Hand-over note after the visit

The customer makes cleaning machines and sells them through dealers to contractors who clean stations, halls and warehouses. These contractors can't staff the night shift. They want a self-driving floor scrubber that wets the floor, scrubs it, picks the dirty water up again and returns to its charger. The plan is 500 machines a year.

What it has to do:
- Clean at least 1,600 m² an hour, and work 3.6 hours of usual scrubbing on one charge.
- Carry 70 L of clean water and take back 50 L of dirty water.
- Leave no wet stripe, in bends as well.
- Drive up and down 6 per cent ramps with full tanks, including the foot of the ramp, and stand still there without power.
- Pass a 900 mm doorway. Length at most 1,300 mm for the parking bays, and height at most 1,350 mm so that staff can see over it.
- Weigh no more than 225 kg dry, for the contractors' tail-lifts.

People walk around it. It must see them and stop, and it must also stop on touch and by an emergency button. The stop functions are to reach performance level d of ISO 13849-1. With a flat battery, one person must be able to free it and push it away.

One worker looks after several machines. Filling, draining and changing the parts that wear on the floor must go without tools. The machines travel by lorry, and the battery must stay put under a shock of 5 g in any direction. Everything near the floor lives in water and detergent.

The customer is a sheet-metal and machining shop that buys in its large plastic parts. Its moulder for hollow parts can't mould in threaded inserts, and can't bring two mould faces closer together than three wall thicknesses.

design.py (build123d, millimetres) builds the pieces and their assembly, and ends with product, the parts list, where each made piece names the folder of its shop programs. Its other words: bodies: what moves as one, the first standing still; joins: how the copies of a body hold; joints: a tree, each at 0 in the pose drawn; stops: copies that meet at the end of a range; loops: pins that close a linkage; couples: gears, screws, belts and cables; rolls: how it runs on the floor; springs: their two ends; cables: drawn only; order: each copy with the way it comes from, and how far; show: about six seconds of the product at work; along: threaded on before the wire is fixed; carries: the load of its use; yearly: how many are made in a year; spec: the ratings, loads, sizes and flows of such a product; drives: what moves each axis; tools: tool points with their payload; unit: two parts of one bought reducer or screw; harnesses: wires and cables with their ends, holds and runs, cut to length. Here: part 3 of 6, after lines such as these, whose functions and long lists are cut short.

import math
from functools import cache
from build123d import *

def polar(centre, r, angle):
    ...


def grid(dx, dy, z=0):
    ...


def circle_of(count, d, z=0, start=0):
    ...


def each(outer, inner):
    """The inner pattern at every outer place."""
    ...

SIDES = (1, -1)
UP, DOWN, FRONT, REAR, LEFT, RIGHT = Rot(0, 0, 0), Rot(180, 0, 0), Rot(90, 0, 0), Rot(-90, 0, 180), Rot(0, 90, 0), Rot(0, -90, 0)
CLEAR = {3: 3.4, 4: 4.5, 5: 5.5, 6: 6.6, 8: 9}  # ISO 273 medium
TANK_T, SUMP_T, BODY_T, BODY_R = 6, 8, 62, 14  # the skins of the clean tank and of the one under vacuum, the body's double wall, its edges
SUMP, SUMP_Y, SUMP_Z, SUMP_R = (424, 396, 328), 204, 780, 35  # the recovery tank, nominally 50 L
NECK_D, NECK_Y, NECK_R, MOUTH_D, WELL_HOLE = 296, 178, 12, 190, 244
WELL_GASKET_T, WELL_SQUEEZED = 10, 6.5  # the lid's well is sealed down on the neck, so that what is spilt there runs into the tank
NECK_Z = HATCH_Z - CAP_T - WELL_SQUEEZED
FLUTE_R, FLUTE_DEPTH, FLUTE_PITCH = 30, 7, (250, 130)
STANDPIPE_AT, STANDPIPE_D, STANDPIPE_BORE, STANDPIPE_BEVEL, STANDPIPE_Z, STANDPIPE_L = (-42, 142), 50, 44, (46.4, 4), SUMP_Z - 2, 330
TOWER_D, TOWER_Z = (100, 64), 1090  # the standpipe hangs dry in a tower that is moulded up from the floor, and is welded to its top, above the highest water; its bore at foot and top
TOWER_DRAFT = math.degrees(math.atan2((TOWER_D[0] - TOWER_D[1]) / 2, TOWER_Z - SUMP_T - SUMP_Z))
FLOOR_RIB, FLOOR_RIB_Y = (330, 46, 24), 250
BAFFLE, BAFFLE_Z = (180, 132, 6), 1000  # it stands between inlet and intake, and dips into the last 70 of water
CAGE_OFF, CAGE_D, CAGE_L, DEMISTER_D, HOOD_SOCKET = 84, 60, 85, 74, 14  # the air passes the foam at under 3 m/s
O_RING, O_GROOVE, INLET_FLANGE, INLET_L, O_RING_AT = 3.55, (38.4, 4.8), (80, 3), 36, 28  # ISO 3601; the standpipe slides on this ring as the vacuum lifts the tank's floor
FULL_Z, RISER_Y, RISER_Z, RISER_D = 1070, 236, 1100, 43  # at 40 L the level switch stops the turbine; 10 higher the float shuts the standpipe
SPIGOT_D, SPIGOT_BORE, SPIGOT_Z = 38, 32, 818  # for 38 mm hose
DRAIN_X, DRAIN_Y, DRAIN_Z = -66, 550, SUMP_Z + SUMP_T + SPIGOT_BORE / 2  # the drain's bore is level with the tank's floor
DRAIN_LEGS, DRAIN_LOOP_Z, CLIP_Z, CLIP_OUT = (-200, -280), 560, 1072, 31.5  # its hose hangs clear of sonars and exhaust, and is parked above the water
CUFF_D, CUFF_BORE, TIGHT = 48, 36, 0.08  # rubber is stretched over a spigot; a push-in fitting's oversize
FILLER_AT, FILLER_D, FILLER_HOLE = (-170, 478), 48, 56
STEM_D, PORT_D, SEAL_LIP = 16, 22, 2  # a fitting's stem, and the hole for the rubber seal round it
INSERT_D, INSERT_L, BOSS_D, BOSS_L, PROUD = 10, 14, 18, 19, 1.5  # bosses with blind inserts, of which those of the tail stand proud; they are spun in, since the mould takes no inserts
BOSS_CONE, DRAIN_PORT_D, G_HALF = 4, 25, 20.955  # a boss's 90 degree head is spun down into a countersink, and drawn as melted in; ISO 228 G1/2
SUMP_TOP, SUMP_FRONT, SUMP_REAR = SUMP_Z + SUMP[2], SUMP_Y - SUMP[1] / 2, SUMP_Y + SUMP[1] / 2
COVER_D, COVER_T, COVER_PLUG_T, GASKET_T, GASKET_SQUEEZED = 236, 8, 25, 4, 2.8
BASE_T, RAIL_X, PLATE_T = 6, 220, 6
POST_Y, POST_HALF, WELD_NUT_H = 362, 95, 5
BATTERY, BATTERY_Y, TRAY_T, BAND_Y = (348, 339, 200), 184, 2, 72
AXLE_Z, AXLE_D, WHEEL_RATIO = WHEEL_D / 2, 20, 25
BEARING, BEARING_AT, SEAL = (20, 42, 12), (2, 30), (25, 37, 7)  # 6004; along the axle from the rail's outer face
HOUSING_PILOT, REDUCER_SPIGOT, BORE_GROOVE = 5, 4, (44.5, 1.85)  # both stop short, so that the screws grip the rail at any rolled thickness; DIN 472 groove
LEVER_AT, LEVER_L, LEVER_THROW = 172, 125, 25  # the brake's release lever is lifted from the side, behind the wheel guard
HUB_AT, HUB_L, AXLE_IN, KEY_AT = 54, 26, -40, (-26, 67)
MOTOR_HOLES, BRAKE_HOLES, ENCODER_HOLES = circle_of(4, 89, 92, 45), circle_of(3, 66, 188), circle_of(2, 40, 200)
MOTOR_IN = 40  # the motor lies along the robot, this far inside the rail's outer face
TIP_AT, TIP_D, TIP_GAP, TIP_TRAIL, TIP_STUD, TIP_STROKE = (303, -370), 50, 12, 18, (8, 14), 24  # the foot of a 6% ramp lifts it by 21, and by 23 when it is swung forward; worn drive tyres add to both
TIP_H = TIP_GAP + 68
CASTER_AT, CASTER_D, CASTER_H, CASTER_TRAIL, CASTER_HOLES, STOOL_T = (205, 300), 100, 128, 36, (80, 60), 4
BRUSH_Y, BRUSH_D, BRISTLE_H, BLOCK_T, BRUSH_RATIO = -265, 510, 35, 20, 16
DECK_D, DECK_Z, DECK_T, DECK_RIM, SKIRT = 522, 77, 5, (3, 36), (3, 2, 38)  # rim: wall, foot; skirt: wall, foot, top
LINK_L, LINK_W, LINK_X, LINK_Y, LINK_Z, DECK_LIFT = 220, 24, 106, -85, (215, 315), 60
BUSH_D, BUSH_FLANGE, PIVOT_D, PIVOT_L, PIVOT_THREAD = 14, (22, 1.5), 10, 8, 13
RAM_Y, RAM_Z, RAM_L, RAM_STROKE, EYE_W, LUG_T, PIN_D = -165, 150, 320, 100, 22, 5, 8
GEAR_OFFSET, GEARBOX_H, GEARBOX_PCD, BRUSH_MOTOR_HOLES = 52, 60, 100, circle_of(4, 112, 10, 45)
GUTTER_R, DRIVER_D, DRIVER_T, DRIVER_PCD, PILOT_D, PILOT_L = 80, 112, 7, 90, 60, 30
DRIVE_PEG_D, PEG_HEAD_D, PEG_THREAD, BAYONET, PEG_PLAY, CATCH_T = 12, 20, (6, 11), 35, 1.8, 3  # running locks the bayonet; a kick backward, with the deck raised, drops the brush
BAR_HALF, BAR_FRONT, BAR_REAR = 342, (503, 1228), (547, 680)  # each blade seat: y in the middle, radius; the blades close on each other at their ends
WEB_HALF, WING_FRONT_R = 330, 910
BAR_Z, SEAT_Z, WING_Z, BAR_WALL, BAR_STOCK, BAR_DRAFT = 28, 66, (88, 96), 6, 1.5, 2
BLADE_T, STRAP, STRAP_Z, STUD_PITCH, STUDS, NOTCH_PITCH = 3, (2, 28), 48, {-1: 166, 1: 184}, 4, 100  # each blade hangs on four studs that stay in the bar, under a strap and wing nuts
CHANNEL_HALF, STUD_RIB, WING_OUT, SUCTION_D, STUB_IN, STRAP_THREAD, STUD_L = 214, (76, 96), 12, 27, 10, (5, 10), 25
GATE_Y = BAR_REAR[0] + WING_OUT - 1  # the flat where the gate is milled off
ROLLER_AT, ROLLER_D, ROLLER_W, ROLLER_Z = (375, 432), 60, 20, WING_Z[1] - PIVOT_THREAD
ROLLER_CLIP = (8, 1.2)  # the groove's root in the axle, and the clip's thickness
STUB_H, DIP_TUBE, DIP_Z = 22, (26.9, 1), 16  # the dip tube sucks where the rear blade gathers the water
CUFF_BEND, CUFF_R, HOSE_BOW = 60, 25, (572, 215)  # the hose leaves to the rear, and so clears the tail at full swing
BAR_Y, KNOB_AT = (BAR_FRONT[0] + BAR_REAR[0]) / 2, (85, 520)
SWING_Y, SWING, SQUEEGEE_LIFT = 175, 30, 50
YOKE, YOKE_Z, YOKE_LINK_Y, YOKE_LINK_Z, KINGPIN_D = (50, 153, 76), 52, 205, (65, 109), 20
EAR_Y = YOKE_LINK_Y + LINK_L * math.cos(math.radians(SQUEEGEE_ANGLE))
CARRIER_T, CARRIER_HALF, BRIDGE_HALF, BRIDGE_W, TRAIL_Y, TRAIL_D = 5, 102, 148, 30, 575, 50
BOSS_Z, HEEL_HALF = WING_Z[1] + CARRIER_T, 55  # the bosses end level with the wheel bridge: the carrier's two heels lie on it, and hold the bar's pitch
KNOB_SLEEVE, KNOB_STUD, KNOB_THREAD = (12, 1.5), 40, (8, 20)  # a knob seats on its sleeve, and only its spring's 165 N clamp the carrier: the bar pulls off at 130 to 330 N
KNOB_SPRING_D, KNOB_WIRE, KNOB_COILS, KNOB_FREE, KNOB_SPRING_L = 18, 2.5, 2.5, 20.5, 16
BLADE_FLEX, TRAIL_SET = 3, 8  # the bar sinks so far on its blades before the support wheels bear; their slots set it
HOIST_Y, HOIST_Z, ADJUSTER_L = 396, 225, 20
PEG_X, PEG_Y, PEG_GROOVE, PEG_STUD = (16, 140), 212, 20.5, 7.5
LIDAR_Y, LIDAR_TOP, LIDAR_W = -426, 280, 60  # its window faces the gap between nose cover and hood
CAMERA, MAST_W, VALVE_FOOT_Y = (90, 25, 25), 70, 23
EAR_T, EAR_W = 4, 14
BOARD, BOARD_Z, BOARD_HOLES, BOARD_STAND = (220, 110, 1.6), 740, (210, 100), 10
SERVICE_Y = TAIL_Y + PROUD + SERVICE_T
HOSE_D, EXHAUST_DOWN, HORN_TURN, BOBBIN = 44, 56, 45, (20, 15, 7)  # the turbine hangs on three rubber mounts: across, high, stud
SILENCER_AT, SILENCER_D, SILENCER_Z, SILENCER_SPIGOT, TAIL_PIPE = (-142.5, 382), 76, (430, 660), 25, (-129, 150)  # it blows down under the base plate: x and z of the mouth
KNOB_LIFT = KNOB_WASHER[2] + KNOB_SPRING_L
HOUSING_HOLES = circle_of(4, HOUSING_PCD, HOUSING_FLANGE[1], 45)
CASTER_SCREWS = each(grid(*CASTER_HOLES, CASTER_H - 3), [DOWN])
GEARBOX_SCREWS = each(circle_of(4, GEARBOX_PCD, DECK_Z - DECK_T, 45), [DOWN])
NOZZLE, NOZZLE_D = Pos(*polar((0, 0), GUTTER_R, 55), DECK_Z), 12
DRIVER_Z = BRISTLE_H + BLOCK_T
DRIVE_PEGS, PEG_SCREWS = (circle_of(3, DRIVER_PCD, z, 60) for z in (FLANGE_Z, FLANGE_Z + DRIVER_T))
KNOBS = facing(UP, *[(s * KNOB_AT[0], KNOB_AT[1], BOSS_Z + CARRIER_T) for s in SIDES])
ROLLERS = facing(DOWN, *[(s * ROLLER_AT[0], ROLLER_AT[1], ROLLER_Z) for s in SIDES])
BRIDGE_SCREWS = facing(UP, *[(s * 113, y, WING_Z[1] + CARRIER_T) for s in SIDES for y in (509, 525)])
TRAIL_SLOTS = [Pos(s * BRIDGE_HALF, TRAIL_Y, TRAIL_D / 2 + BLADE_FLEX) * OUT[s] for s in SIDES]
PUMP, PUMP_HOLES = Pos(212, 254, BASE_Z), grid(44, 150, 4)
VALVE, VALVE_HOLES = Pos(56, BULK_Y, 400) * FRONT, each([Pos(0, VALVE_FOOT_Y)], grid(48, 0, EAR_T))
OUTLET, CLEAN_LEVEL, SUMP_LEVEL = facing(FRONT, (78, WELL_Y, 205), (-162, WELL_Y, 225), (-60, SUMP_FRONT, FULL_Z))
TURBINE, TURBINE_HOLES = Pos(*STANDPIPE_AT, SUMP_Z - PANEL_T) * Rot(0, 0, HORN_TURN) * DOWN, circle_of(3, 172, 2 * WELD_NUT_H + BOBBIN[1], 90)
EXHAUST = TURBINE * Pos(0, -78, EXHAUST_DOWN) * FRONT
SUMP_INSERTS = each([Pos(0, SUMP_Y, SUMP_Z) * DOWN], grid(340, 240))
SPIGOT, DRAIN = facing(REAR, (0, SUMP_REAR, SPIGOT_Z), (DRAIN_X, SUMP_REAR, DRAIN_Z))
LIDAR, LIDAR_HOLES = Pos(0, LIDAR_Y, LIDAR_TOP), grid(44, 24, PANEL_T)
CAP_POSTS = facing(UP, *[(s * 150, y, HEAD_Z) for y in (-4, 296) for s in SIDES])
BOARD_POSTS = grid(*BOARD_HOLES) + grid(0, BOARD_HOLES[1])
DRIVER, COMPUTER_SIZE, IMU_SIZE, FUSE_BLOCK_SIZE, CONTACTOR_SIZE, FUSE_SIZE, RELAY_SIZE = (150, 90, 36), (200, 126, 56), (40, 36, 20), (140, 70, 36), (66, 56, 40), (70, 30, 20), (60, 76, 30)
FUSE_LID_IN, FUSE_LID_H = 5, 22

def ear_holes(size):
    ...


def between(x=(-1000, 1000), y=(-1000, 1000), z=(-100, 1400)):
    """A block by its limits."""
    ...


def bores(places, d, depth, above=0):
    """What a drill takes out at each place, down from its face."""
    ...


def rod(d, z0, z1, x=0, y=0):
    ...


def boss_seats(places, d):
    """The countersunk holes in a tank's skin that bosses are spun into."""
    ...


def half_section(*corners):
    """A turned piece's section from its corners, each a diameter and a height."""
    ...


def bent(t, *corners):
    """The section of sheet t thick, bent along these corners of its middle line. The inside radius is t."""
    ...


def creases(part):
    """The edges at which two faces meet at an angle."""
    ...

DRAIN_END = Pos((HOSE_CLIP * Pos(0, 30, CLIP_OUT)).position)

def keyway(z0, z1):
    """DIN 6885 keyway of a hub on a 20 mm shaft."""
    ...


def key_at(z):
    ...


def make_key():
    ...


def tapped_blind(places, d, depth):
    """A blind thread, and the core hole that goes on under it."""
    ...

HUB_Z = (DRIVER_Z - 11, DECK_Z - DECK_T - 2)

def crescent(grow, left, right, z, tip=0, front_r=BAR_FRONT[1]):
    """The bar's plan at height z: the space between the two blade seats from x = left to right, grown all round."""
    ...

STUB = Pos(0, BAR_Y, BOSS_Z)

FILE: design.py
def bar_casting():
    """The squeegee bar as cast: a channel under a wing, with stock on the seats and bosses. The die parts on top of the wing."""
    slope = math.tan(math.radians(BAR_DRAFT))
    with BuildPart() as bar:
        loft([crescent(BAR_STOCK + (z - BAR_Z) * slope, -WEB_HALF, WEB_HALF, z, 1) for z in (BAR_Z, WING_Z[0] + 1)], ruled=True)
        loft([crescent(WING_OUT + (z - WING_Z[0]) * slope, -ROLLER_AT[0] - 4, ROLLER_AT[0] + 4, z, 1, WING_FRONT_R) for z in WING_Z], ruled=True)
        for at, d in ((STUB, 52), *((knob, 24) for knob in KNOBS)):
            with BuildSketch(Plane.XY.offset(WING_Z[1])), Locations((at.position.X, at.position.Y)):
                Circle(d / 2)
            extrude(amount=BOSS_Z + BAR_STOCK - WING_Z[1], taper=3)
        with BuildSketch(*[Plane(r).offset(ROLLER_Z - WING_Z[0]) for r in ROLLERS]):
            Circle(11)
        extrude(amount=WING_Z[0] - ROLLER_Z + BAR_STOCK, taper=3)
        for left, right in ((-CHANNEL_HALF, -STUD_RIB[1]), (-STUD_RIB[0], STUD_RIB[0]), (STUD_RIB[1], CHANNEL_HALF)):  # the studs sit in the ribs between these pockets, and in the solid ends
            loft([crescent(-BAR_WALL - (z - BAR_Z) * slope, left - BAR_WALL, right + BAR_WALL, z, BAR_WALL + 5) for z in (BAR_Z - 1, WING_Z[0])], ruled=True, mode=Mode.SUBTRACT)
        *roofs, eaves = bar.faces().filter_by(Plane.XY).filter_by_position(Axis.Z, WING_Z[0] - 0.1, WING_Z[0] + 0.1).sort_by(SortBy.AREA)
        fillet([edge for rim in (*roofs, max(eaves.inner_wires(), key=lambda w: w.length)) for edge in rim.edges()], 2)
    return bar.part


def on_seat(seat, side, out, along, z):
    """A place on a blade seat, so far along it from the middle; its z points out of the bar. side: 1 rear, -1 front."""
    y, r = seat
    return Pos(0, y - r, z) * Rot(0, 0, -math.degrees(along / r)) * Pos(0, r + side * out) * (REAR if side > 0 else FRONT)


STRAP_HOLES = {side: [on_seat(seat, side, 0, (k - (STUDS - 1) / 2) * STUD_PITCH[side], STRAP_Z) for k in range(STUDS)] for seat, side in ((BAR_FRONT, -1), (BAR_REAR, 1))}
BLADE_STUDS = STRAP_HOLES[-1] + STRAP_HOLES[1]


def make_squeegee_bar():
    with BuildPart() as bar:
        add(bar_casting())
        with BuildSketch(Plane.XY.offset(SEAT_Z)):
            add(crescent(10, -BAR_HALF, BAR_HALF, 0))
            add(crescent(0, -BAR_HALF, BAR_HALF, 0), mode=Mode.SUBTRACT)
        extrude(amount=-SEAT_Z, mode=Mode.SUBTRACT)
        split(bisect_by=Plane.XY.offset(BOSS_Z), keep=Keep.BOTTOM)
        split(bisect_by=Plane.XZ.offset(-GATE_Y))
        add(bores(ROLLERS, 24, 0, 3) + bores([STUB], SPIGOT_D, STUB_IN) + bores([STUB], SUCTION_D, BOSS_Z - WING_Z[0] + 1), mode=Mode.SUBTRACT)
        add(bores(ROLLERS, 8, PIVOT_THREAD + 1) + tapped_blind(lifted(KNOBS, -CARRIER_T), *KNOB_THREAD) + bores(BRIDGE_SCREWS, 5, CARRIER_T + WING_Z[1] - WING_Z[0]) + tapped_blind(BLADE_STUDS, *STRAP_THREAD), mode=Mode.SUBTRACT)
    return bar.part


def seat_strip(seat, side, out, t, z0, z1, notches=0):
    """A blade or strap as it lies on its seat."""
    y, r = seat
    half = math.degrees(math.asin(BAR_HALF / r))
    with BuildPart() as strip:
        with BuildSketch(Plane(Pos(0, y - r) * Rot(0, 0, -half) * Plane.YZ.location)):
            with Locations((r + side * (out + t / 2), (z0 + z1) / 2)):
                Rectangle(t, z1 - z0)
        revolve(axis=Axis((0, y - r, 0), (0, 0, 1)), revolution_arc=2 * half)
        add(bores(STRAP_HOLES[side], 6, 1, 10), mode=Mode.SUBTRACT)
        if notches:
            add([on_seat(seat, side, 0, (k - (notches - 1) / 2) * NOTCH_PITCH, 0) * between((-3, 3), (-1, 8), (-1, 10)) for k in range(notches)], mode=Mode.SUBTRACT)
    return strip.part


def make_front_blade():
    return seat_strip(BAR_FRONT, -1, 0, BLADE_T, 0, SEAT_Z - 1, notches=6)


def make_rear_blade():
    return seat_strip(BAR_REAR, 1, 0, BLADE_T, 0, SEAT_Z - 1)


def make_front_strap():
    return seat_strip(BAR_FRONT, -1, BLADE_T, STRAP[0], STRAP_Z - STRAP[1] / 2, STRAP_Z + STRAP[1] / 2)


def make_rear_strap():
    return seat_strip(BAR_REAR, 1, BLADE_T, STRAP[0], STRAP_Z - STRAP[1] / 2, STRAP_Z + STRAP[1] / 2)


def make_suction_stub():
    d = SPIGOT_D
    with BuildPart() as stub:
        revolve(half_section((SUCTION_D, -STUB_IN), (d - 1, -STUB_IN), (d - 0.1, 0.5 - STUB_IN), (d - 0.1, 0), (d, 1), (d, STUB_H - 1), (d - 2, STUB_H), (SUCTION_D, STUB_H)), Axis.Z)
    return stub.part


def make_dip_tube():
    return ring(DIP_TUBE[0], DIP_TUBE[0] - 2 * DIP_TUBE[1], BOSS_Z + STUB_H - DIP_Z)


def make_carrier():
    with BuildPart() as carrier:
        with BuildSketch(Plane.XY.offset(BOSS_Z)) as plan:
            mouth = KNOB_AT[1] + 18
            half = [(YOKE[0] / 2, HOIST_Y - 14), (YOKE[0] / 2, 445), (CARRIER_HALF, 495), (CARRIER_HALF, mouth), (HEEL_HALF, mouth), (HEEL_HALF, TRAIL_Y + BRIDGE_W / 2)]
            Polygon(*half, *[(-a, b) for a, b in half[::-1]], align=None)
            for at, w in ((STUB, 60), *((knob, KNOB_SLEEVE[0] + 1) for knob in KNOBS)):  # open to the rear, so that a snagged bar pulls off
                with Locations((at.position.X, at.position.Y + 40)):
                    SlotCenterToCenter(80, w, rotation=90, mode=Mode.SUBTRACT)
            fillet([v for v in plan.vertices() if v.Y > mouth - 1], 5)
            with Locations((0, HOIST_Y)):
                Circle(3, mode=Mode.SUBTRACT)
        extrude(amount=CARRIER_T)
    return carrier.part


def make_wheel_bridge():
    """It carries the support wheels on the bar, and comes away with it."""
    x, z, tab = BRIDGE_HALF - CARRIER_T / 2, WING_Z[1] + CARRIER_T / 2, BRIDGE_SCREWS[0].position
    with BuildPart() as bridge:
        with BuildSketch(Plane.XZ.offset(-TRAIL_Y)):
            add(bent(CARRIER_T, (-x, TRAIL_D / 2 - 13), (-x, z), (x, z), (x, TRAIL_D / 2 - 13)))
        extrude(amount=BRIDGE_W / 2, both=True)
        with BuildSketch(Plane.XY.offset(WING_Z[1])), Locations(*[(s * tab.X, TRAIL_Y) for s in SIDES]):
            Rectangle(18, TRAIL_Y - tab.Y + 10, align=(Align.CENTER, Align.MAX))
        extrude(amount=CARRIER_T)
        with BuildSketch(*map(Plane, TRAIL_SLOTS)):
            SlotCenterToCenter(TRAIL_SET, 8.4)
        extrude(amount=-CARRIER_T, mode=Mode.SUBTRACT)
        add(bores(BRIDGE_SCREWS, CLEAR[5], CARRIER_T), mode=Mode.SUBTRACT)
    return bridge.part


def make_knob_sleeve():
    return ring(KNOB_SLEEVE[0], KNOB_SLEEVE[0] - 2 * KNOB_SLEEVE[1], CARRIER_T + KNOB_LIFT)


def make_knob_spring():
    return ring(KNOB_SPRING_D, KNOB_SPRING_D - 2 * KNOB_WIRE, KNOB_SPRING_L)


def make_carrier_ear():
    low = YOKE_LINK_Z[0] - SQUEEGEE_LIFT / 2 - 13
    with BuildPart() as ear:
        with BuildSketch(Plane.YZ) as side:
            Polygon((EAR_Y - 14, BOSS_Z), (EAR_Y - 14, low), (EAR_Y + 14, low), (EAR_Y + 50, BOSS_Z), align=None)
            fillet(side.vertices().group_by(Axis.Y)[0], 8)
            with Locations(*[(EAR_Y, z - SQUEEGEE_LIFT / 2) for z in YOKE_LINK_Z]):
                Circle(4, mode=Mode.SUBTRACT)
        extrude(amount=PLATE_T / 2, both=True)
    return ear.part


def plain_wheel(d):
    near, far = 0.2, ROLLER_W - 0.2
    with BuildPart() as wheel:
        revolve(half_section((PIVOT_D + 0.2, near), (d - 6, near), (d, near + 3), (d, far - 3), (d - 6, far), (PIVOT_D + 0.2, far)), Axis.Z)
    return wheel.part


def make_end_roller():
    return plain_wheel(ROLLER_D)


def make_support_wheel():
    return plain_wheel(TRAIL_D)


def make_roller_axle():
    """It stays screwed in, and keeps its height, when its wheel is changed."""
    d, (root, t), tip = PIVOT_D, ROLLER_CLIP, ROLLER_W + 5
    groove = ROLLER_W + t + 0.2
    return socket_head([(0, -PIVOT_THREAD), (7, -PIVOT_THREAD), (8, 0.5 - PIVOT_THREAD), (8, 0), (d, 0), (d, ROLLER_W), (root, ROLLER_W), (root, groove), (d, groove), (d, tip - 0.5), (d - 1, tip), (0, tip)], tip, 5)


def make_roller_clip():
    """A spring clip with a tab for the fingers."""
    root, t = ROLLER_CLIP
    with BuildPart() as clip:
        add(open_ring(20, root, t, root - 1))
        add(between((-18, -9), (-4, 4), (0, t)))
    return clip.part

# ======== Recovery tank
def floor_cores(wall):
    """What the mould raises from the tank's floor: the tower, and a rib that the water passes at both ends."""
    grow = 2 * wall / math.cos(math.radians(TOWER_DRAFT))
    with BuildPart() as tower:
        top = TOWER_Z - SUMP_T + wall
        revolve(half_section((0, SUMP_Z), (TOWER_D[0] + grow, SUMP_Z), (TOWER_D[1] + grow - 2 * wall * math.tan(math.radians(TOWER_DRAFT)), top), (0, top)), Axis.Z)
        fillet(tower.edges().sort_by(Axis.Z)[-1], 3 + wall)
    with BuildPart() as rib:
        with BuildSketch(Plane.XY.offset(SUMP_Z)), Locations((0, FLOOR_RIB_Y)):
            SlotOverall(*(size + 2 * wall / math.cos(math.radians(15)) for size in FLOOR_RIB[:2]))
        extrude(amount=FLOOR_RIB[2] + wall, taper=15)
        fillet(rib.faces().sort_by(Axis.Z)[-1].edges(), 8 + wall)
    return [Pos(STANDPIPE_AT) * tower.part, rib.part]


def sump_form(wall=0):
    with BuildPart() as form:
        with BuildSketch(Plane.XY.offset(SUMP_Z + wall)) as plan:
            with Locations((0, SUMP_Y)):
                Rectangle(SUMP[0] - 2 * wall, SUMP[1] - 2 * wall)
                out = 2 * (FLUTE_R - FLUTE_DEPTH)
                with Locations(*grid(FLUTE_PITCH[0], SUMP[1] + out), *grid(SUMP[0] + out, FLUTE_PITCH[1])):
                    Circle(FLUTE_R + wall, mode=Mode.SUBTRACT)
            fillet([v for v in plan.vertices() if abs(v.X) > SUMP[0] / 2 - wall - 1 or abs(v.Y - SUMP_Y) > SUMP[1] / 2 - wall - 1], SUMP_R - wall)
        extrude(amount=SUMP[2] - 2 * wall)
        add(floor_cores(wall), mode=Mode.SUBTRACT)
        fillet(creases(form.part), BODY_R - wall)
        add(rod(NECK_D - 2 * wall, SUMP_TOP - 12, NECK_Z - wall, 0, NECK_Y))
        fillet(max(creases(form.part), key=lambda e: e.center().Z), NECK_R - wall)
        fillet(creases(form.part), 6 + wall)
    return form.part


def make_recovery_tank():
    with BuildPart() as tank:
        add(sump_form())
        add(sump_form(SUMP_T), mode=Mode.SUBTRACT)
        add([rod(MOUTH_D, NECK_Z - 10, NECK_Z, 0, NECK_Y), rod(STANDPIPE_D, TOWER_Z - 10, TOWER_Z, *STANDPIPE_AT)], mode=Mode.SUBTRACT)
        add(boss_seats(SUMP_INSERTS + CAP_POSTS[2:], BOSS_D) + bores([SPIGOT], RISER_D, 10) + bores([DRAIN], SPIGOT_D, BODY_R) + bores([SUMP_LEVEL], PORT_D, 10), mode=Mode.SUBTRACT)
    return tank.part


def ring(outer, inner, t):
    with BuildPart() as piece:
        with BuildSketch():
            Circle(outer / 2)
            Circle(inner / 2, mode=Mode.SUBTRACT)
        extrude(amount=t)
    return piece.part


def make_standpipe():
    """Its foot is bevelled inside for the O-ring."""
    return turned((STANDPIPE_BEVEL[0], 0), (STANDPIPE_D, 0), (STANDPIPE_D, STANDPIPE_L), (STANDPIPE_BORE, STANDPIPE_L), (STANDPIPE_BORE, STANDPIPE_BEVEL[1]))


BAFFLE_AT = Pos(0, STANDPIPE_AT[1] + TOWER_D[0] / 2, SUMP_Z) * Rot(TOWER_DRAFT, 0, 0) * Pos(0, SUMP_T, BAFFLE_Z - SUMP_Z + BAFFLE[1] / 2) * REAR


def make_baffle():
    """It goes in through the mouth, and is welded along the back of the tower."""
    with BuildPart() as baffle:
        with BuildSketch():
            Rectangle(*BAFFLE[:2])
        extrude(amount=BAFFLE[2])
    return baffle.part


def make_turbine_inlet():
    """Its flange lies between shelf and gasket, and its nose stands up in the standpipe; z points down."""
    d, (flange_d, flange_t), (root, wide) = STANDPIPE_BORE - 0.6, INLET_FLANGE, O_GROOVE
    near, far = wide / 2 - O_RING_AT, -wide / 2 - O_RING_AT
    return turned((SPIGOT_BORE, flange_t), (flange_d, flange_t), (flange_d, 0), (d, 0), (d, near), (root, near), (root, far), (d, far), (d, 2.5 - INLET_L), (d - 4, -INLET_L), (SPIGOT_BORE, -INLET_L))


def make_inlet_o_ring():
    with BuildPart() as seal:
        Torus((O_GROOVE[0] + O_RING) / 2, O_RING / 2)
    return seal.part


def make_drain_stub():
    return ring(SPIGOT_D, SPIGOT_BORE, DRAIN_STUB_L)


def make_well_gasket():
    return ring(NECK_D - 2 * NECK_R, WELL_HOLE, WELL_GASKET_T)


def make_turbine_gasket():
    return ring(INLET_FLANGE[0], STANDPIPE_BORE, GASKET_T)


def make_cover_gasket():
    return ring(COVER_D - 12, MOUTH_D + 4, GASKET_T)


def make_tank_cover():
    return ring(COVER_D, CLEAR[8], COVER_T)


def make_cover_plug():
    """Its 30 degree taper centres a cover that is laid on 12 aside."""
    return turned((MOUTH_D - 38, 0), (MOUTH_D - 24, 0), (MOUTH_D - 3, COVER_PLUG_T - 7), (MOUTH_D - 3, COVER_PLUG_T), (MOUTH_D - 38, COVER_PLUG_T))


def make_control_board():
    with BuildPart() as board:
        with BuildSketch():
            Rectangle(*BOARD[:2])
            with Locations(*BOARD_POSTS):
                Circle(1.6, mode=Mode.SUBTRACT)
        extrude(amount=BOARD[2])
    return board.part


PX, NX, PY, NY, PZ, NZ = (1, 0, 0), (-1, 0, 0), (0, 1, 0), (0, -1, 0), (0, 0, 1), (0, 0, -1)
PLUGS = {"XT90": (21, 10, 10), "XT60": (15.5, 8.2, 8), "MR60": (19, 8, 8), "Micro-Fit": (13, 7, 6), "Superseal": (14, 13, 12), "M12": (15, 15, 9), "M8": (11, 11, 7),
         "RJ45": (13.5, 13, 13), "USB-A": (16, 8, 12), "USB-C": (12, 6.5, 6.5), "HDMI": (20, 10, 9), "JST": (12.5, 6, 5)}  # across, across, deep


def socket_plane(at, out):
    return Plane(at, x_dir=PY if out[0] else PX, z_dir=out)


def with_sockets(case, unit):
    """The case with that unit's sockets, and the posts of its ring terminals."""
    raised, sunk, tongues = [], [], []
    for kind, at, out in SOCKETS[unit].values():
        family = kind.split()[0]
        if family == "ring":
            d = int(kind[-1])
            raised += [Pos(at) * rod(2 * d, -6, 0), Pos(at) * rod(d, 0, 1.5 * d)]
        elif family in PLUGS:
            w, h, deep = PLUGS[family]
            for wall, depth, solids in ((2, deep + 2, raised), (0.2, deep, sunk)):
                solids.append(socket_plane(at, out) * between((-w / 2 - wall, w / 2 + wall), (-h / 2 - wall, h / 2 + wall), (-depth, 0)))
            tongues.append(socket_plane(at, out) * between((-0.3 * w, 0.3 * w), (-0.15 * h, 0.15 * h), (-deep - 1, -1)))
    with BuildPart() as whole:
        add([case, *raised])
        if sunk:
            add(sunk, mode=Mode.SUBTRACT)
            add(tongues)
    return whole.part


def eared_case(size, unit, fins=0):
    """A case with a mounting ear at each side."""
    w, h, t = size
    with BuildPart() as case:
        with BuildSketch():
            RectangleRounded(w + 2 * EAR_W, h, 4)
        extrude(amount=EAR_T)
        with BuildSketch():
            RectangleRounded(w, h, 4)
        extrude(amount=t)
        if fins:
            with Locations((0, 0, t)), GridLocations(10, 0, fins, 1):
                Box(6, h, 12, mode=Mode.SUBTRACT)
        add(bores(ear_holes(size), CLEAR[4], EAR_T), mode=Mode.SUBTRACT)
    return with_sockets(case.part, unit)


def make_computer():
    return eared_case(COMPUTER_SIZE, "Computer", 18)


def make_imu():
    return eared_case(IMU_SIZE, "IMU")


def make_wheel_driver():
    return eared_case(DRIVER, "Wheel driver", 13)


def make_tool_driver():
    return eared_case(DRIVER, "Tool driver", 13)


def fuse_lid(size, play=0):
    """The snap-on lid over the fuses, which stands out through the panel."""
    with BuildPart() as lid:
        with BuildSketch():
            RectangleRounded(*(side + 2 * (play - FUSE_LID_IN) for side in size[:2]), 3 + play)
        extrude(amount=-FUSE_LID_H)
    return lid.part


def fuse_case(size, unit):
    with BuildPart() as case:
        add([eared_case(size, unit), fuse_lid(size)])
    return case.part


def make_fuse_block():
    return fuse_case(FUSE_BLOCK_SIZE, "Fuse block")


def make_contactor():
    return eared_case(CONTACTOR_SIZE, "Contactor")


def make_safety_relay():
    return eared_case(RELAY_SIZE, "Safety relay")


def make_fuse_holder():
    return fuse_case(FUSE_SIZE, "Main fuse")


def make_terminal_boot():
    """It is pushed onto the end of an M8 stud, over nut and lug; the cable leaves toward +x."""
    with BuildPart() as boot:
        revolve(half_section((21, -3.5), (25, -3.5), (25, 12), (20, 15), (0, 15), (0, 12), (7.4, 12), (7.4, 9), (21, 9)), Axis.Z)
        add(between((0, 15), (-7, 7), (-4, 9)), mode=Mode.SUBTRACT)
    return boot.part


def turned(*corners):
    with BuildPart() as piece:
        revolve(half_section(*corners), Axis.Z)
    return piece.part


def make_battery():
    with BuildPart() as pack:
        Box(*BATTERY, align=(Align.CENTER, Align.CENTER, Align.MIN))
        fillet(pack.edges(), 6)
        with Locations(*grid(BATTERY[0], 0, 160)):  # grips
            Box(30, 110, 28, mode=Mode.SUBTRACT)
    return with_sockets(pack.part, "Battery")


MOTOR_AT = Pos(0, 0, -MOTOR_IN) * Rot(-90, 0, 0)  # in an axle's frame; z runs back along the motor


def make_wheel_reducer():
    with BuildPart() as case:
        revolve(half_section((36, REDUCER_SPIGOT - PLATE_T), (BEARING[1], REDUCER_SPIGOT - PLATE_T), (BEARING[1], -PLATE_T), (92, -PLATE_T), (92, -20), (76, -20), (76, -66), (0, -66), (0, -60), (66, -60), (66, -46.9), (36, -46.9)), Axis.Z)
        add([MOTOR_AT * rod(38, 33.5, 50), MOTOR_AT * rod(62, 50, 78), MOTOR_AT * rod(98, 78, 86)])
        add([MOTOR_AT * rod(12.1, 0, 86), MOTOR_AT * rod(50, 54, 76), MOTOR_AT * rod(40, 76, 86)], mode=Mode.SUBTRACT)
        add(bores(HOUSING_HOLES, 8, 32) + bores(each([MOTOR_AT], MOTOR_HOLES), 4, 14), mode=Mode.SUBTRACT)
    return case.part


def make_reducer_input():
    return turned((0, 19), (12, 19), (12, 54.1), (48, 54.1), (48, 75.9), (24, 75.9), (24, 82), (12, 82), (12, 62), (0, 62))


def make_reducer_output():
    with BuildPart() as sleeve:
        revolve(half_section((AXLE_D, -10), (35.9, -10), (35.9, -47), (64, -47), (64, -59.9), (0, -59.9), (0, AXLE_IN - 1), (AXLE_D, AXLE_IN - 1)), Axis.Z)
        add(keyway(AXLE_IN, -10), mode=Mode.SUBTRACT)
    return sleeve.part


def make_wheel_stator():
    with BuildPart() as stator:
        revolve(half_section((12.1, 83), (39, 83), (40, 83.5), (40, 86), (98, 86), (98, 92), (80, 92), (80, 166), (12.1, 166), (12.1, 156), (45, 156), (45, 96), (12.1, 96)), Axis.Z)
        add(bores(MOTOR_HOLES, CLEAR[4], 6) + bores(BRAKE_HOLES, 4, 32), mode=Mode.SUBTRACT)
    return with_sockets(stator.part, "Wheel stator")


def make_wheel_rotor():
    return turned((0, 63), (11, 63), (12, 63.5), (12, 96.1), (44, 96.1), (44, 155.9), (12, 155.9), (12, 192), (0, 192))


def make_wheel_brake():
    with BuildPart() as brake:
        revolve(half_section((13, 166), (80, 166), (80, LEVER_AT - 2.1), (76, LEVER_AT - 2.1), (76, LEVER_AT + 2.1), (80, LEVER_AT + 2.1), (80, LEVER_AT + 4), (76, LEVER_AT + 4), (76, 188), (13, 188), (13, 176.2), (56, 176.2), (56, 168.8), (13, 168.8)), Axis.Z)
        add(bores(BRAKE_HOLES, CLEAR[4], 22) + bores(ENCODER_HOLES, 3, 19), mode=Mode.SUBTRACT)
    return brake.part


def make_brake_disc():
    return turned((12, 169), (54, 169), (54, 176), (12, 176))


def make_brake_lever():
    """Its ring turns on ramps that lift the armature, and stays in a notch at either end."""
    with BuildPart() as lever:
        with BuildSketch(Plane.XY.offset(LEVER_AT)):
            Circle(43)
            Rectangle(14, LEVER_L - 5, align=(Align.CENTER, Align.MAX))
            Circle(38.05, mode=Mode.SUBTRACT)
        extrude(amount=2, both=True)
        add(Pos(0, 0, LEVER_AT) * FRONT * rod(16, LEVER_L - 35, LEVER_L))
    return lever.part


def make_wheel_encoder():
    with BuildPart() as encoder:
        revolve(half_section((14, 188), (54, 188), (54, 198), (50, 200), (0, 200), (0, 193), (14, 193)), Axis.Z)
        add(bores(ENCODER_HOLES, CLEAR[3], 12), mode=Mode.SUBTRACT)
    return encoder.part


def make_caster_plate():
    with BuildPart() as plate:
        with BuildSketch(Plane.XY.offset(CASTER_H)):
            RectangleRounded(CASTER_HOLES[0] + 22, CASTER_HOLES[1] + 22, 8)
        extrude(amount=-3)
        add([rod(66, CASTER_H - 12, CASTER_H - 3), rod(16, CASTER_H - 22, CASTER_H - 12), rod(26, CASTER_H - 24, CASTER_H - 20.1)])
        add(bores(CASTER_SCREWS, CLEAR[8], 3), mode=Mode.SUBTRACT)
    return plate.part


CASTER_AXLE = Pos(0, CASTER_TRAIL, CASTER_D / 2) * LEFT


def make_caster_fork():
    with BuildPart() as fork:
        with BuildSketch(Plane.YZ):
            Polygon((-22, CASTER_H - 18), (CASTER_TRAIL - 12, CASTER_D / 2 - 10), (CASTER_TRAIL + 12, CASTER_D / 2 - 10), (CASTER_TRAIL + 12, CASTER_D / 2 + 10), (22, CASTER_H - 18), align=None)
        extrude(amount=22, both=True)
        add(between(x=(-18, 18)), mode=Mode.SUBTRACT)
        add([Pos(0, 0, CASTER_H - 20) * ring(68, 16.1, 8), CASTER_AXLE * rod(10, -25, 25)])
    return fork.part


def make_caster_wheel():
    return turned((10.1, -17.8), (30, -17.8), (34, -10), (72, -10), (76, -16), (CASTER_D - 8, -16), (CASTER_D, -11), (CASTER_D, 11), (CASTER_D - 8, 16), (76, 16), (72, 10), (34, 10), (30, 17.8), (10.1, 17.8))


TIP_AXLE = Pos(0, TIP_TRAIL, TIP_D / 2) * LEFT


def make_tip_race():
    d, long = TIP_STUD
    return turned((0, TIP_H - 15), (18, TIP_H - 15), (18, TIP_H - 12.1), (12, TIP_H - 12.1), (12, TIP_H - 7), (36, TIP_H - 7), (36, TIP_H - 4), (22, TIP_H - 4), (22, TIP_H), (d, TIP_H), (d, TIP_H + long), (0, TIP_H + long))


def make_tip_fork():
    with BuildPart() as fork:
        with BuildSketch(Plane.YZ):
            Polygon((-11, TIP_H - 10), (TIP_TRAIL - 7, TIP_D / 2 - 6), (TIP_TRAIL + 7, TIP_D / 2 - 6), (TIP_TRAIL + 7, TIP_D / 2 + 6), (11, TIP_H - 10), align=None)
        extrude(amount=14, both=True)
        add(between(x=(-11.5, 11.5)), mode=Mode.SUBTRACT)
        add([Pos(0, 0, TIP_H - 12) * ring(38, 12.1, 5), TIP_AXLE * rod(6, -16, 16)])
    return fork.part


def make_tip_wheel():
    return turned((6.1, -11.3), (16, -11.3), (18, -10), (TIP_D - 6, -10), (TIP_D, -7), (TIP_D, 7), (TIP_D - 6, 10), (18, 10), (16, 11.3), (6.1, 11.3))


BRUSH_MOTOR = Pos(0, -GEAR_OFFSET, DECK_Z + GEARBOX_H)


def make_brush_gearbox():
    with BuildPart() as case:
        with BuildSketch(Plane.XY.offset(DECK_Z)), Locations((0, -GEAR_OFFSET / 2)):
            SlotCenterToCenter(GEAR_OFFSET, 124, rotation=90)
        extrude(amount=GEARBOX_H)
        add(rod(50, DECK_Z - DECK_T, DECK_Z))
        add([rod(25.1, 0, DECK_Z + 54), rod(100, DECK_Z + 23.8, DECK_Z + 44.2), BRUSH_MOTOR * rod(8, -37, 0), BRUSH_MOTOR * rod(22.1, -14, -3), BRUSH_MOTOR * rod(18, -3, 0)], mode=Mode.SUBTRACT)
        add(bores(GEARBOX_SCREWS, 8, 20) + bores(each([BRUSH_MOTOR], BRUSH_MOTOR_HOLES), 5, 22), mode=Mode.SUBTRACT)
    return case.part


def make_brush_spindle():
    low, shoulder = HUB_Z[0] + 0.5, HUB_Z[1]
    with BuildPart() as spindle:
        revolve(half_section((0, low), (AXLE_D - 1, low), (AXLE_D, low + 0.5), (AXLE_D, shoulder), (25, shoulder), (25, DECK_Z + 24), (96, DECK_Z + 24), (96, DECK_Z + 44), (25, DECK_Z + 44), (25, DECK_Z + 53), (0, DECK_Z + 53)), Axis.Z)
        add([key_at(sum(HUB_Z) / 2) * make_key(), rod(6, low, low + 16)], mode=Mode.SUBTRACT)
    return spindle.part


def make_brush_pinion():
    return turned((0, -36), (7, -36), (7, -13.9), (22, -13.9), (22, -3.1), (12, -3.1), (12, -12.5), (0, -12.5))


def make_brush_stator():
    with BuildPart() as stator:
        revolve(half_section((12.1, -2), (18, -2), (18, 0), (124, 0), (124, 10), (100, 10), (100, 170), (92, 176), (0, 176), (0, 168), (12.1, 168), (12.1, 150), (71, 150), (71, 16), (12.1, 16)), Axis.Z)
        add(bores(BRUSH_MOTOR_HOLES, CLEAR[5], 10) + bores([Rot(0, 0, 30 * k) * Pos(50, 0, 138) * LEFT for k in range(12)], 9, 16, 1), mode=Mode.SUBTRACT)
    return with_sockets(stator.part, "Brush stator")


def make_brush_rotor():
    return turned((0, -12), (11, -12), (12, -11.5), (12, 16.2), (70, 16.2), (70, 120), (36, 124), (36, 149.8), (12, 149.8), (12, 166), (0, 166))


def make_brush_block():
    with BuildPart() as block:
        revolve(half_section((DRIVER_D + 6, BRISTLE_H), (BRUSH_D - 20, BRISTLE_H), (BRUSH_D - 20, DRIVER_Z - 6), (BRUSH_D - 32, DRIVER_Z), (2 * GUTTER_R + 24, DRIVER_Z), (2 * GUTTER_R + 16, DRIVER_Z - 10),
                             (2 * GUTTER_R - 16, DRIVER_Z - 10), (2 * GUTTER_R - 24, DRIVER_Z - CATCH_T), (DRIVER_D + 6, DRIVER_Z - CATCH_T)), Axis.Z)
        add(bores(circle_of(8, 2 * GUTTER_R, DRIVER_Z), 12, BLOCK_T), mode=Mode.SUBTRACT)
    return block.part


def make_catch_ring():
    with BuildPart() as catch:
        with BuildSketch(Plane.XY.offset(DRIVER_Z)):
            Circle(GUTTER_R - 12)
            Circle(PILOT_D / 2 + 0.2, mode=Mode.SUBTRACT)
            for peg in DRIVE_PEGS:
                at = math.degrees(math.atan2(peg.position.Y, peg.position.X))
                seat, middle, mouth = (polar((0, 0), DRIVER_PCD / 2, at - back) for back in (PEG_PLAY, BAYONET / 2, BAYONET))
                SlotArc(Edge.make_three_point_arc(seat, middle, mouth), DRIVE_PEG_D + 1.4, mode=Mode.SUBTRACT)
                for centre, d in ((seat, DRIVE_PEG_D + 3), (mouth, PEG_HEAD_D + 2)):
                    with Locations(centre):
                        Circle(d / 2, mode=Mode.SUBTRACT)
        extrude(amount=-CATCH_T)
    return catch.part


def make_bristles():
    with BuildPart() as bristles:
        add(Pos(0, 0, BRISTLE_H - 2) * ring(BRUSH_D - 20, 250, 2))
        for count, d in ((40, BRUSH_D - 34), (32, 380), (24, 290)):
            with PolarLocations(d / 2, count):
                Cone(17, 6, BRISTLE_H - 2, align=(Align.CENTER, Align.CENTER, Align.MIN))
    return bristles.part


def band_clamp(d):
    with BuildPart() as band:
        add(ring(d + 1.6, d, 12))
        with Locations((d / 2 + 5.3, 0, 6)):
            Box(10, 24, 12)
    return band.part


def make_actuator():
    """The case; the origin is the rod's eye, run out."""
    with BuildPart() as case:
        with BuildSketch(Plane.XY.offset(RAM_L - 62)), Locations((-20, 0)):
            SlotCenterToCenter(40, 42)
        extrude(amount=36)
        add([rod(32, RAM_STROKE + 20, RAM_L - 60), rod(38, RAM_L - 140, RAM_L - 60, -40), between((-10.5, 10.5), (-10, 10), (RAM_L - 28, RAM_L + 10))])
        add([rod(20.1, 0, RAM_L - 66), Pos(0, 0, RAM_L) * LEFT * rod(PIN_D + 0.1, -15, 15)], mode=Mode.SUBTRACT)
    return with_sockets(case.part, "Actuator")


def make_actuator_rod():
    with BuildPart() as ram:
        add(rod(20, -10, RAM_L - 66 - RAM_STROKE))
        add(LEFT * rod(PIN_D + 0.1, -15, 15), mode=Mode.SUBTRACT)
    return ram.part


def make_tilt_link():
    with BuildPart() as link:
        add([Pos(x, 0, 0.1) * ring(LINK_W, PIVOT_D + 0.05, PIVOT_L - 0.2) for x in (0, LINK_L)])
        add(Pos(0, 0, PIVOT_L / 2) * LEFT * rod(7, 10, LINK_L - 10))
        with BuildSketch(Plane.YZ.offset(LINK_L / 2)), Locations((0, PIVOT_L / 2)):
            RegularPolygon(7.5, 6)
        extrude(amount=55, both=True)
    return link.part


def make_spring_peg():
    with BuildPart() as peg:
        with BuildSketch():
            RegularPolygon(5, 6, major_radius=False)
        extrude(amount=8)
        revolve(half_section((0, -PEG_STUD), (6, -PEG_STUD), (6, 0), (9, 0), (9, PEG_GROOVE - 1.2), (6.5, PEG_GROOVE - 1.2), (6.5, PEG_GROOVE + 1.2), (10, PEG_GROOVE + 1.2), (10, PEG_GROOVE + 5), (0, PEG_GROOVE + 5)), Axis.Z)
    return peg.part


def make_rope_adjuster():
    """A hollow screw, head down; the rope's swaged nipple bears on its head."""
    with BuildPart() as adjuster:
        with BuildSketch(Plane.XY.offset(-ADJUSTER_L)):
            RegularPolygon(5, 6, major_radius=False)
        extrude(amount=-6)
        add(rod(6, -ADJUSTER_L, 0))
        add(rod(3.2, -ADJUSTER_L - 6, 0), mode=Mode.SUBTRACT)
        add(rod(8, -ADJUSTER_L - 14, -ADJUSTER_L - 6))
    return adjuster.part


def make_knob(stud, hub):
    with BuildPart() as knob:
        with BuildSketch(Plane.XY.offset(hub)):
            Circle(22)
            with PolarLocations(26, 6, 30):
                Circle(8, mode=Mode.SUBTRACT)
        extrude(amount=14)
        add([rod(20, 0, hub), rod(8, -stud, 0)])
    return knob.part


def make_hose_cuff():
    return turned((CUFF_BORE, 0), (CUFF_D, 0), (CUFF_D, 36), (45, 40), (CUFF_BORE, 40))


ELBOW_R, ELBOW_DROP = 28, 62
ELBOW_OUT = BAR_Y - SUMP_REAR
DRAIN_STUB_L = DRAIN_Y - ELBOW_R - SUMP_REAR + BODY_R
RISER_KNEE, RISER_UPRIGHT = 55, 100
RISER_END, INTAKE = Pos(0, RISER_Y, RISER_Z), Pos(*STANDPIPE_AT, STANDPIPE_Z + STANDPIPE_L) * Rot(0, 0, 90)


def pipe(outer, inner, radius, *corners):
    with BuildPart() as tube:
        with BuildLine() as way:
            FilletPolyline(*corners, radius=radius)
        with BuildSketch(Plane(corners[0], z_dir=Vector(corners[1]) - Vector(corners[0]))):
            Circle(outer / 2)
            Circle(inner / 2, mode=Mode.SUBTRACT)
        sweep(path=way.wire())
    return tube.part


CUFF_LEG = CUFF_R * math.tan(math.radians(CUFF_BEND / 2))
CUFF_KNEE = Pos(0, 0, STUB_H + CUFF_LEG)
CUFF_MOUTH = CUFF_KNEE * Rot(-CUFF_BEND, 0, 0) * Pos(0, 0, CUFF_LEG + 2)


def make_elbow_cuff():
    return pipe(45, CUFF_BORE, CUFF_R, (0, 0, 1), CUFF_KNEE.position, CUFF_MOUTH.position)


def make_tank_elbow():
    return pipe(SPIGOT_D, SPIGOT_BORE, ELBOW_R, (0, 0, -SUMP_T - 18), (0, 0, ELBOW_OUT), (0, -ELBOW_DROP, ELBOW_OUT))


def make_riser():
    """Its socket stands out through the tank's wall, so that both welds are made outside; it ends under the mouth."""
    return pipe(RISER_D, SPIGOT_D, ELBOW_R, (0, 0, 12), (0, 0, -RISER_KNEE), *[(0, z - SPIGOT_Z, RISER_Y - SUMP_REAR) for z in (RISER_Z - RISER_UPRIGHT, RISER_Z)])


def make_debris_basket():
    """Its windows lie above the highest water, so that the air blows no foam."""
    with BuildPart() as basket:
        revolve(half_section((RISER_D - TIGHT, -36), (70, -36), (70, 33), (0, 33), (0, 31), (66, 31), (66, -20), (RISER_D - TIGHT, -20)), Axis.Z)
        with Locations((0, 0, 4)), PolarLocations(34, 12):  # windows, whose mesh is left out
            Box(8, 13, 46, mode=Mode.SUBTRACT)
    return basket.part


DRAIN_CUFF = Pos(DRAIN_X, SERVICE_Y + 1, DRAIN_Z) * REAR


def make_drain_hose():
    (near, far), end = DRAIN_LEGS, DRAIN_END.position
    corners = [(DRAIN_X, DRAIN_Z), (near, DRAIN_Z), (near, DRAIN_LOOP_Z), (far, DRAIN_LOOP_Z), (far, end.Z - 200), (end.X, end.Z - 80), (end.X, end.Z)]
    with BuildPart() as hose:
        add(pipe(HOSE_D, CUFF_BORE, ELBOW_R, DRAIN_CUFF.position, *[(x, DRAIN_Y, z) for x, z in corners]))
        add([Pos(x, DRAIN_Y, z) * ring(48, 43, 5) for x in DRAIN_LEGS for z in range(DRAIN_LOOP_Z + 35, int(DRAIN_Z) - 35, 12)])
        add(DRAIN_CUFF * ring(CUFF_D, 43, 26))
    return hose.part


def make_drain_plug():
    return turned((0, -20), (SPIGOT_D, -20), (SPIGOT_D, 0), (48, 0), (48, 12), (0, 12))


def pipe_clip(d):
    out = CLIP_OUT + (d - HOSE_D) / 2
    with BuildPart() as clip:
        with BuildSketch(Plane.XZ):
            with Locations((0, 6)):
                Rectangle(20, 12)
            with Locations((0, out)):
                Circle(d / 2 + 3)
                Circle(d / 2, mode=Mode.SUBTRACT)
            with Locations((0, out + 0.18 * d)):
                Rectangle(2 * d, d, align=(Align.CENTER, Align.MIN), mode=Mode.SUBTRACT)
        extrude(amount=8, both=True)
        add([rod(CLEAR[6], 0, 3), rod(12, 3, 15)], mode=Mode.SUBTRACT)
    return clip.part


def make_float_cage():
    """A hood on the standpipe with the cage hanging beside it: the water lifts the ball to the seat."""
    beside = -CAGE_OFF
    with BuildPart() as cage:
        with BuildSketch(), Locations((0, beside / 2)):
            SlotCenterToCenter(-beside, 56, rotation=90)
        extrude(amount=26)
        with BuildSketch(Plane.XY.offset(3)), Locations((0, beside / 2)):
            SlotCenterToCenter(-beside, 51, rotation=90)
        extrude(amount=21, mode=Mode.SUBTRACT)
        add([rod(55, -HOOD_SOCKET, 0), rod(CAGE_D, -CAGE_L, 0, 0, beside)])
        add([rod(STANDPIPE_D - TIGHT, -HOOD_SOCKET, 0), rod(44, 0, 3), rod(54, -82, 0, 0, beside), rod(36, 0, 3, 0, beside)], mode=Mode.SUBTRACT)
        with Locations((0, beside, -40)), PolarLocations(28, 10):
            Box(10, 9, 70, mode=Mode.SUBTRACT)
        with Locations((0, beside, -58)):
            Sphere(25)
    return cage.part


def make_turbine():
    face = INLET_FLANGE[1] + GASKET_SQUEEZED
    with BuildPart() as case:
        revolve(half_section((44, face), (140, face), (146, 10), (146, 76), (96, 82), (90, 165), (80, 172), (0, 172), (0, 164), (10.1, 164), (10.1, 150), (52, 150), (52, 86), (10.1, 86), (10.1, 70), (138, 70), (138, 10), (44, 10)), Axis.Z)
        with Locations((0, 0, WELD_NUT_H + BOBBIN[1])), PolarLocations(82, 3, 90):
            Box(30, 22, WELD_NUT_H, align=(Align.CENTER, Align.CENTER, Align.MIN))
        horn = Pos(0, 0, EXHAUST_DOWN) * FRONT
        add(horn * rod(SPIGOT_D, 69.5, 106))
        add(horn * rod(32, 64, 106), mode=Mode.SUBTRACT)
        add(bores(TURBINE_HOLES, CLEAR[6], WELD_NUT_H), mode=Mode.SUBTRACT)
    return with_sockets(case.part, "Turbine")


def make_turbine_mount():
    d, high, stud = BOBBIN
    return turned((0, -stud), (6, -stud), (6, 0), (d, 0), (d, high), (6, high), (6, high - 8), (0, high - 8))


def make_silencer():
    """A can lined with foam round a perforated tube, drawn as one wall"""
    low, high = SILENCER_Z
    return turned((SPIGOT_BORE, low - SILENCER_SPIGOT), (SPIGOT_D, low - SILENCER_SPIGOT), (SPIGOT_D, low), (SILENCER_D - 10, low), (SILENCER_D, low + 5), (SILENCER_D, high - 5), (SILENCER_D - 10, high),
                  (SPIGOT_D, high), (SPIGOT_D, high + SILENCER_SPIGOT), (SPIGOT_BORE, high + SILENCER_SPIGOT))


def make_exhaust_hose():
    (x, y), start = SILENCER_AT, EXHAUST.position
    return pipe(HOSE_D, CUFF_BORE, ELBOW_R, start, (x, start.Y + (start.X - x) / math.tan(math.radians(HORN_TURN)), start.Z), (x, y, start.Z), (x, y, SILENCER_Z[1] + 1))


def make_tail_hose():
    (x, y), low = SILENCER_AT, SILENCER_Z[0]
    return pipe(HOSE_D, CUFF_BORE, 100, (x, y, low - 1), (x, y, low - 45), (TAIL_PIPE[0], y + 2, low - 130), (TAIL_PIPE[0], y + 2, TAIL_PIPE[1]))


def make_impeller():
    with BuildPart() as rotor:
        revolve(half_section((0, 20), (10, 20), (10, 44), (122, 44), (122, 47), (10, 47), (10, 86.2), (50, 86.2), (50, 149.8), (10, 149.8), (10, 162), (0, 162)), Axis.Z)
        with Locations((0, 0, 32)), PolarLocations(42, 9):
            Box(38, 1.5, 24, rotation=(0, 0, 25))
    return rotor.part


PUMP_PORT_Z = 30


def make_pump():
    with BuildPart() as pump:
        with BuildSketch():
            RectangleRounded(60, 164, 6)
        extrude(amount=4)
        add([Pos(0, 0, PUMP_PORT_Z) * FRONT * rod(54, -15, 62), between((-30, 30), (15, 62), (4, 62)), Pos(0, 0, PUMP_PORT_Z) * REAR * rod(20, 62, 92), rod(10, 62, 78, 0, 38)])
        add(bores(PUMP_HOLES, CLEAR[5], 4) + [Pos(0, 0, PUMP_PORT_Z) * REAR * rod(8, 34, 92), rod(7, PUMP_PORT_Z, 78, 0, 38)], mode=Mode.SUBTRACT)
    return with_sockets(pump.part, "Pump")


STRAINER, COCK_X = PUMP * Pos(0, 122, PUMP_PORT_Z), -42


def make_strainer():
    """The head plugs onto the pump. The clear bowl unscrews under the base plate, and is drawn in one with it"""
    with BuildPart() as strainer:
        revolve(half_section((0, 14), (40, 14), (40, -14), (42, -14), (42, -30), (39, -30), (36, -72), (30, -75), (0, -75)), Axis.Z)
        add([FRONT * rod(26, 12, 39), RIGHT * rod(16, 15, -COCK_X), rod(24, -14, 14, COCK_X), rod(10, 14, 30, COCK_X)])
        add([rod(31, -71, 10), FRONT * rod(20 - TIGHT, 30, 39), FRONT * rod(8, 0, 30), RIGHT * rod(7, 0, -COCK_X)], mode=Mode.SUBTRACT)
        add([rod(7, 0, 30, COCK_X), rod(16.1, -9, 9, COCK_X), rod(8.1, -14, 0, COCK_X), Pos(COCK_X, 0, 19) * ring(12, 9, 3)], mode=Mode.SUBTRACT)
    return strainer.part


COUPLING = STRAINER * Pos(COCK_X, 0, 30)

def make_feed_coupling():
    """Its thumb latch catches in the groove of the strainer's stem; pulled off, its valve shuts the hose."""
    with BuildPart() as coupling:
        revolve(half_section((10, -14), (22, -14), (22, 8), (10, 12), (10, 28), (7, 28), (7, 0), (10, 0), (10, -8), (9, -8), (9, -10), (10, -11)), Axis.Z)
        add(between((10, 15), (-6, 6), (-13, -3)))
    return coupling.part


def make_strainer_cock():
    with BuildPart() as plug:
        add([rod(16, -8.95, 8.95), rod(8, -46, 0), between((-32, 6), (-5, 5), (-50, -44))])
        add([rod(7, -3.5, 9), LEFT * rod(6.5, 0, 9)], mode=Mode.SUBTRACT)
    return plug.part


BALL_AT = Pos(0, 0, 28) * LEFT


def make_drain_cock():
    with BuildPart() as cock:
        revolve(half_section((14, -11), (G_HALF, -11), (G_HALF, 0), (30, 0), (30, 44), (19, 46), (19, 58), (14, 58)), Axis.Z)
        add(BALL_AT * rod(16, 10, 20))
        add([BALL_AT * Solid.make_sphere(12.05), BALL_AT * rod(8.1, 0, 20)], mode=Mode.SUBTRACT)
    return cock.part


def make_drain_lever():
    """Ball, stem and lever, shut."""
    with BuildPart() as lever:
        Sphere(12)
        add([rod(8, 0, 22), between((-6, 6), (-7, 36), (20.1, 24))])
        add(FRONT * rod(14, -13, 13), mode=Mode.SUBTRACT)
    return lever.part


def make_valve():
    with BuildPart() as valve:
        with BuildSketch(), Locations((0, VALVE_FOOT_Y)):
            RectangleRounded(60, 30, 4)
        extrude(amount=EAR_T)
        add([between((-16, 16), (-15, 15), (EAR_T, 66)), Pos(0, 0, 20) * REAR * rod(30, 15, 52), rod(10, 66, 80), Pos(0, 0, 55) * LEFT * rod(10, 15, 30)])
        add(bores(VALVE_HOLES, CLEAR[4], EAR_T) + [rod(7, 50, 80), Pos(0, 0, 55) * LEFT * rod(6, 0, 31)], mode=Mode.SUBTRACT)
    return with_sockets(valve.part, "Valve")


def make_nozzle():
    return turned((7, -14), (NOZZLE_D, -14), (NOZZLE_D, 0), (18, 0), (18, 6), (10, 6), (10, 22), (7, 22))


def make_outlet():
    with BuildPart() as elbow:
        revolve(half_section((0, -18), (STEM_D - 1, -18), (STEM_D + 1, -13), (STEM_D, -13), (STEM_D, SEAL_LIP), (26, SEAL_LIP), (26, 5), (18, 5), (18, 30), (0, 30)), Axis.Z)
        add(Pos(0, 0, 20) * REAR * rod(10, 0, 24))
        add([rod(8, -18, 24), Pos(0, 0, 20) * REAR * rod(7, 0, 24)], mode=Mode.SUBTRACT)
    return elbow.part


def make_port_seal():
    """The fitting's barbed stem squeezes it by a fifth."""
    return turned((STEM_D - 0.8, SEAL_LIP), (29, SEAL_LIP), (29, 0), (PORT_D + 0.7, 0), (PORT_D + 0.7, -10), (PORT_D - 2, -12.5), (STEM_D - 0.8, -12.5))


def make_level_switch():
    return turned((0, -40), (15, -40), (15, -18), (STEM_D + 1, -13), (STEM_D, -13), (STEM_D, SEAL_LIP), (26, SEAL_LIP), (26, 5), (18, 5), (18, 9), (8, 9), (8, 14), (0, 14))


FILLER_H = 85


def make_filler_neck():
    return turned((FILLER_D - 6, -10), (FILLER_D, -10), (FILLER_D, 0), (FILLER_D + 12, 0), (FILLER_D + 12, 5), (FILLER_D, 5), (FILLER_D, FILLER_H + 12), (FILLER_D - 6, FILLER_H + 12))


def make_filler_cap():
    with BuildPart() as cap:
        revolve(half_section((FILLER_D, 0), (60, 0), (60, 13), (56, 15), (2, 15), (2, 12), (FILLER_D, 12)), Axis.Z)
        with PolarLocations(32, 12):
            Cylinder(4, 40, mode=Mode.SUBTRACT)
    return cap.part


def make_lidar():
    """It hangs head down, and scans through the gap over the bumper."""
    with BuildPart() as lidar:
        with BuildSketch():
            RectangleRounded(LIDAR_W, LIDAR_W, 8)
        extrude(amount=-46)
        revolve(half_section((0, -46), (58, -46), (58, -58), (54, -60), (48, -86), (42, -89), (0, -89)), Axis.Z)
        add(bores(LIDAR_HOLES, 3, 10), mode=Mode.SUBTRACT)
    return with_sockets(lidar.part, "Lidar")
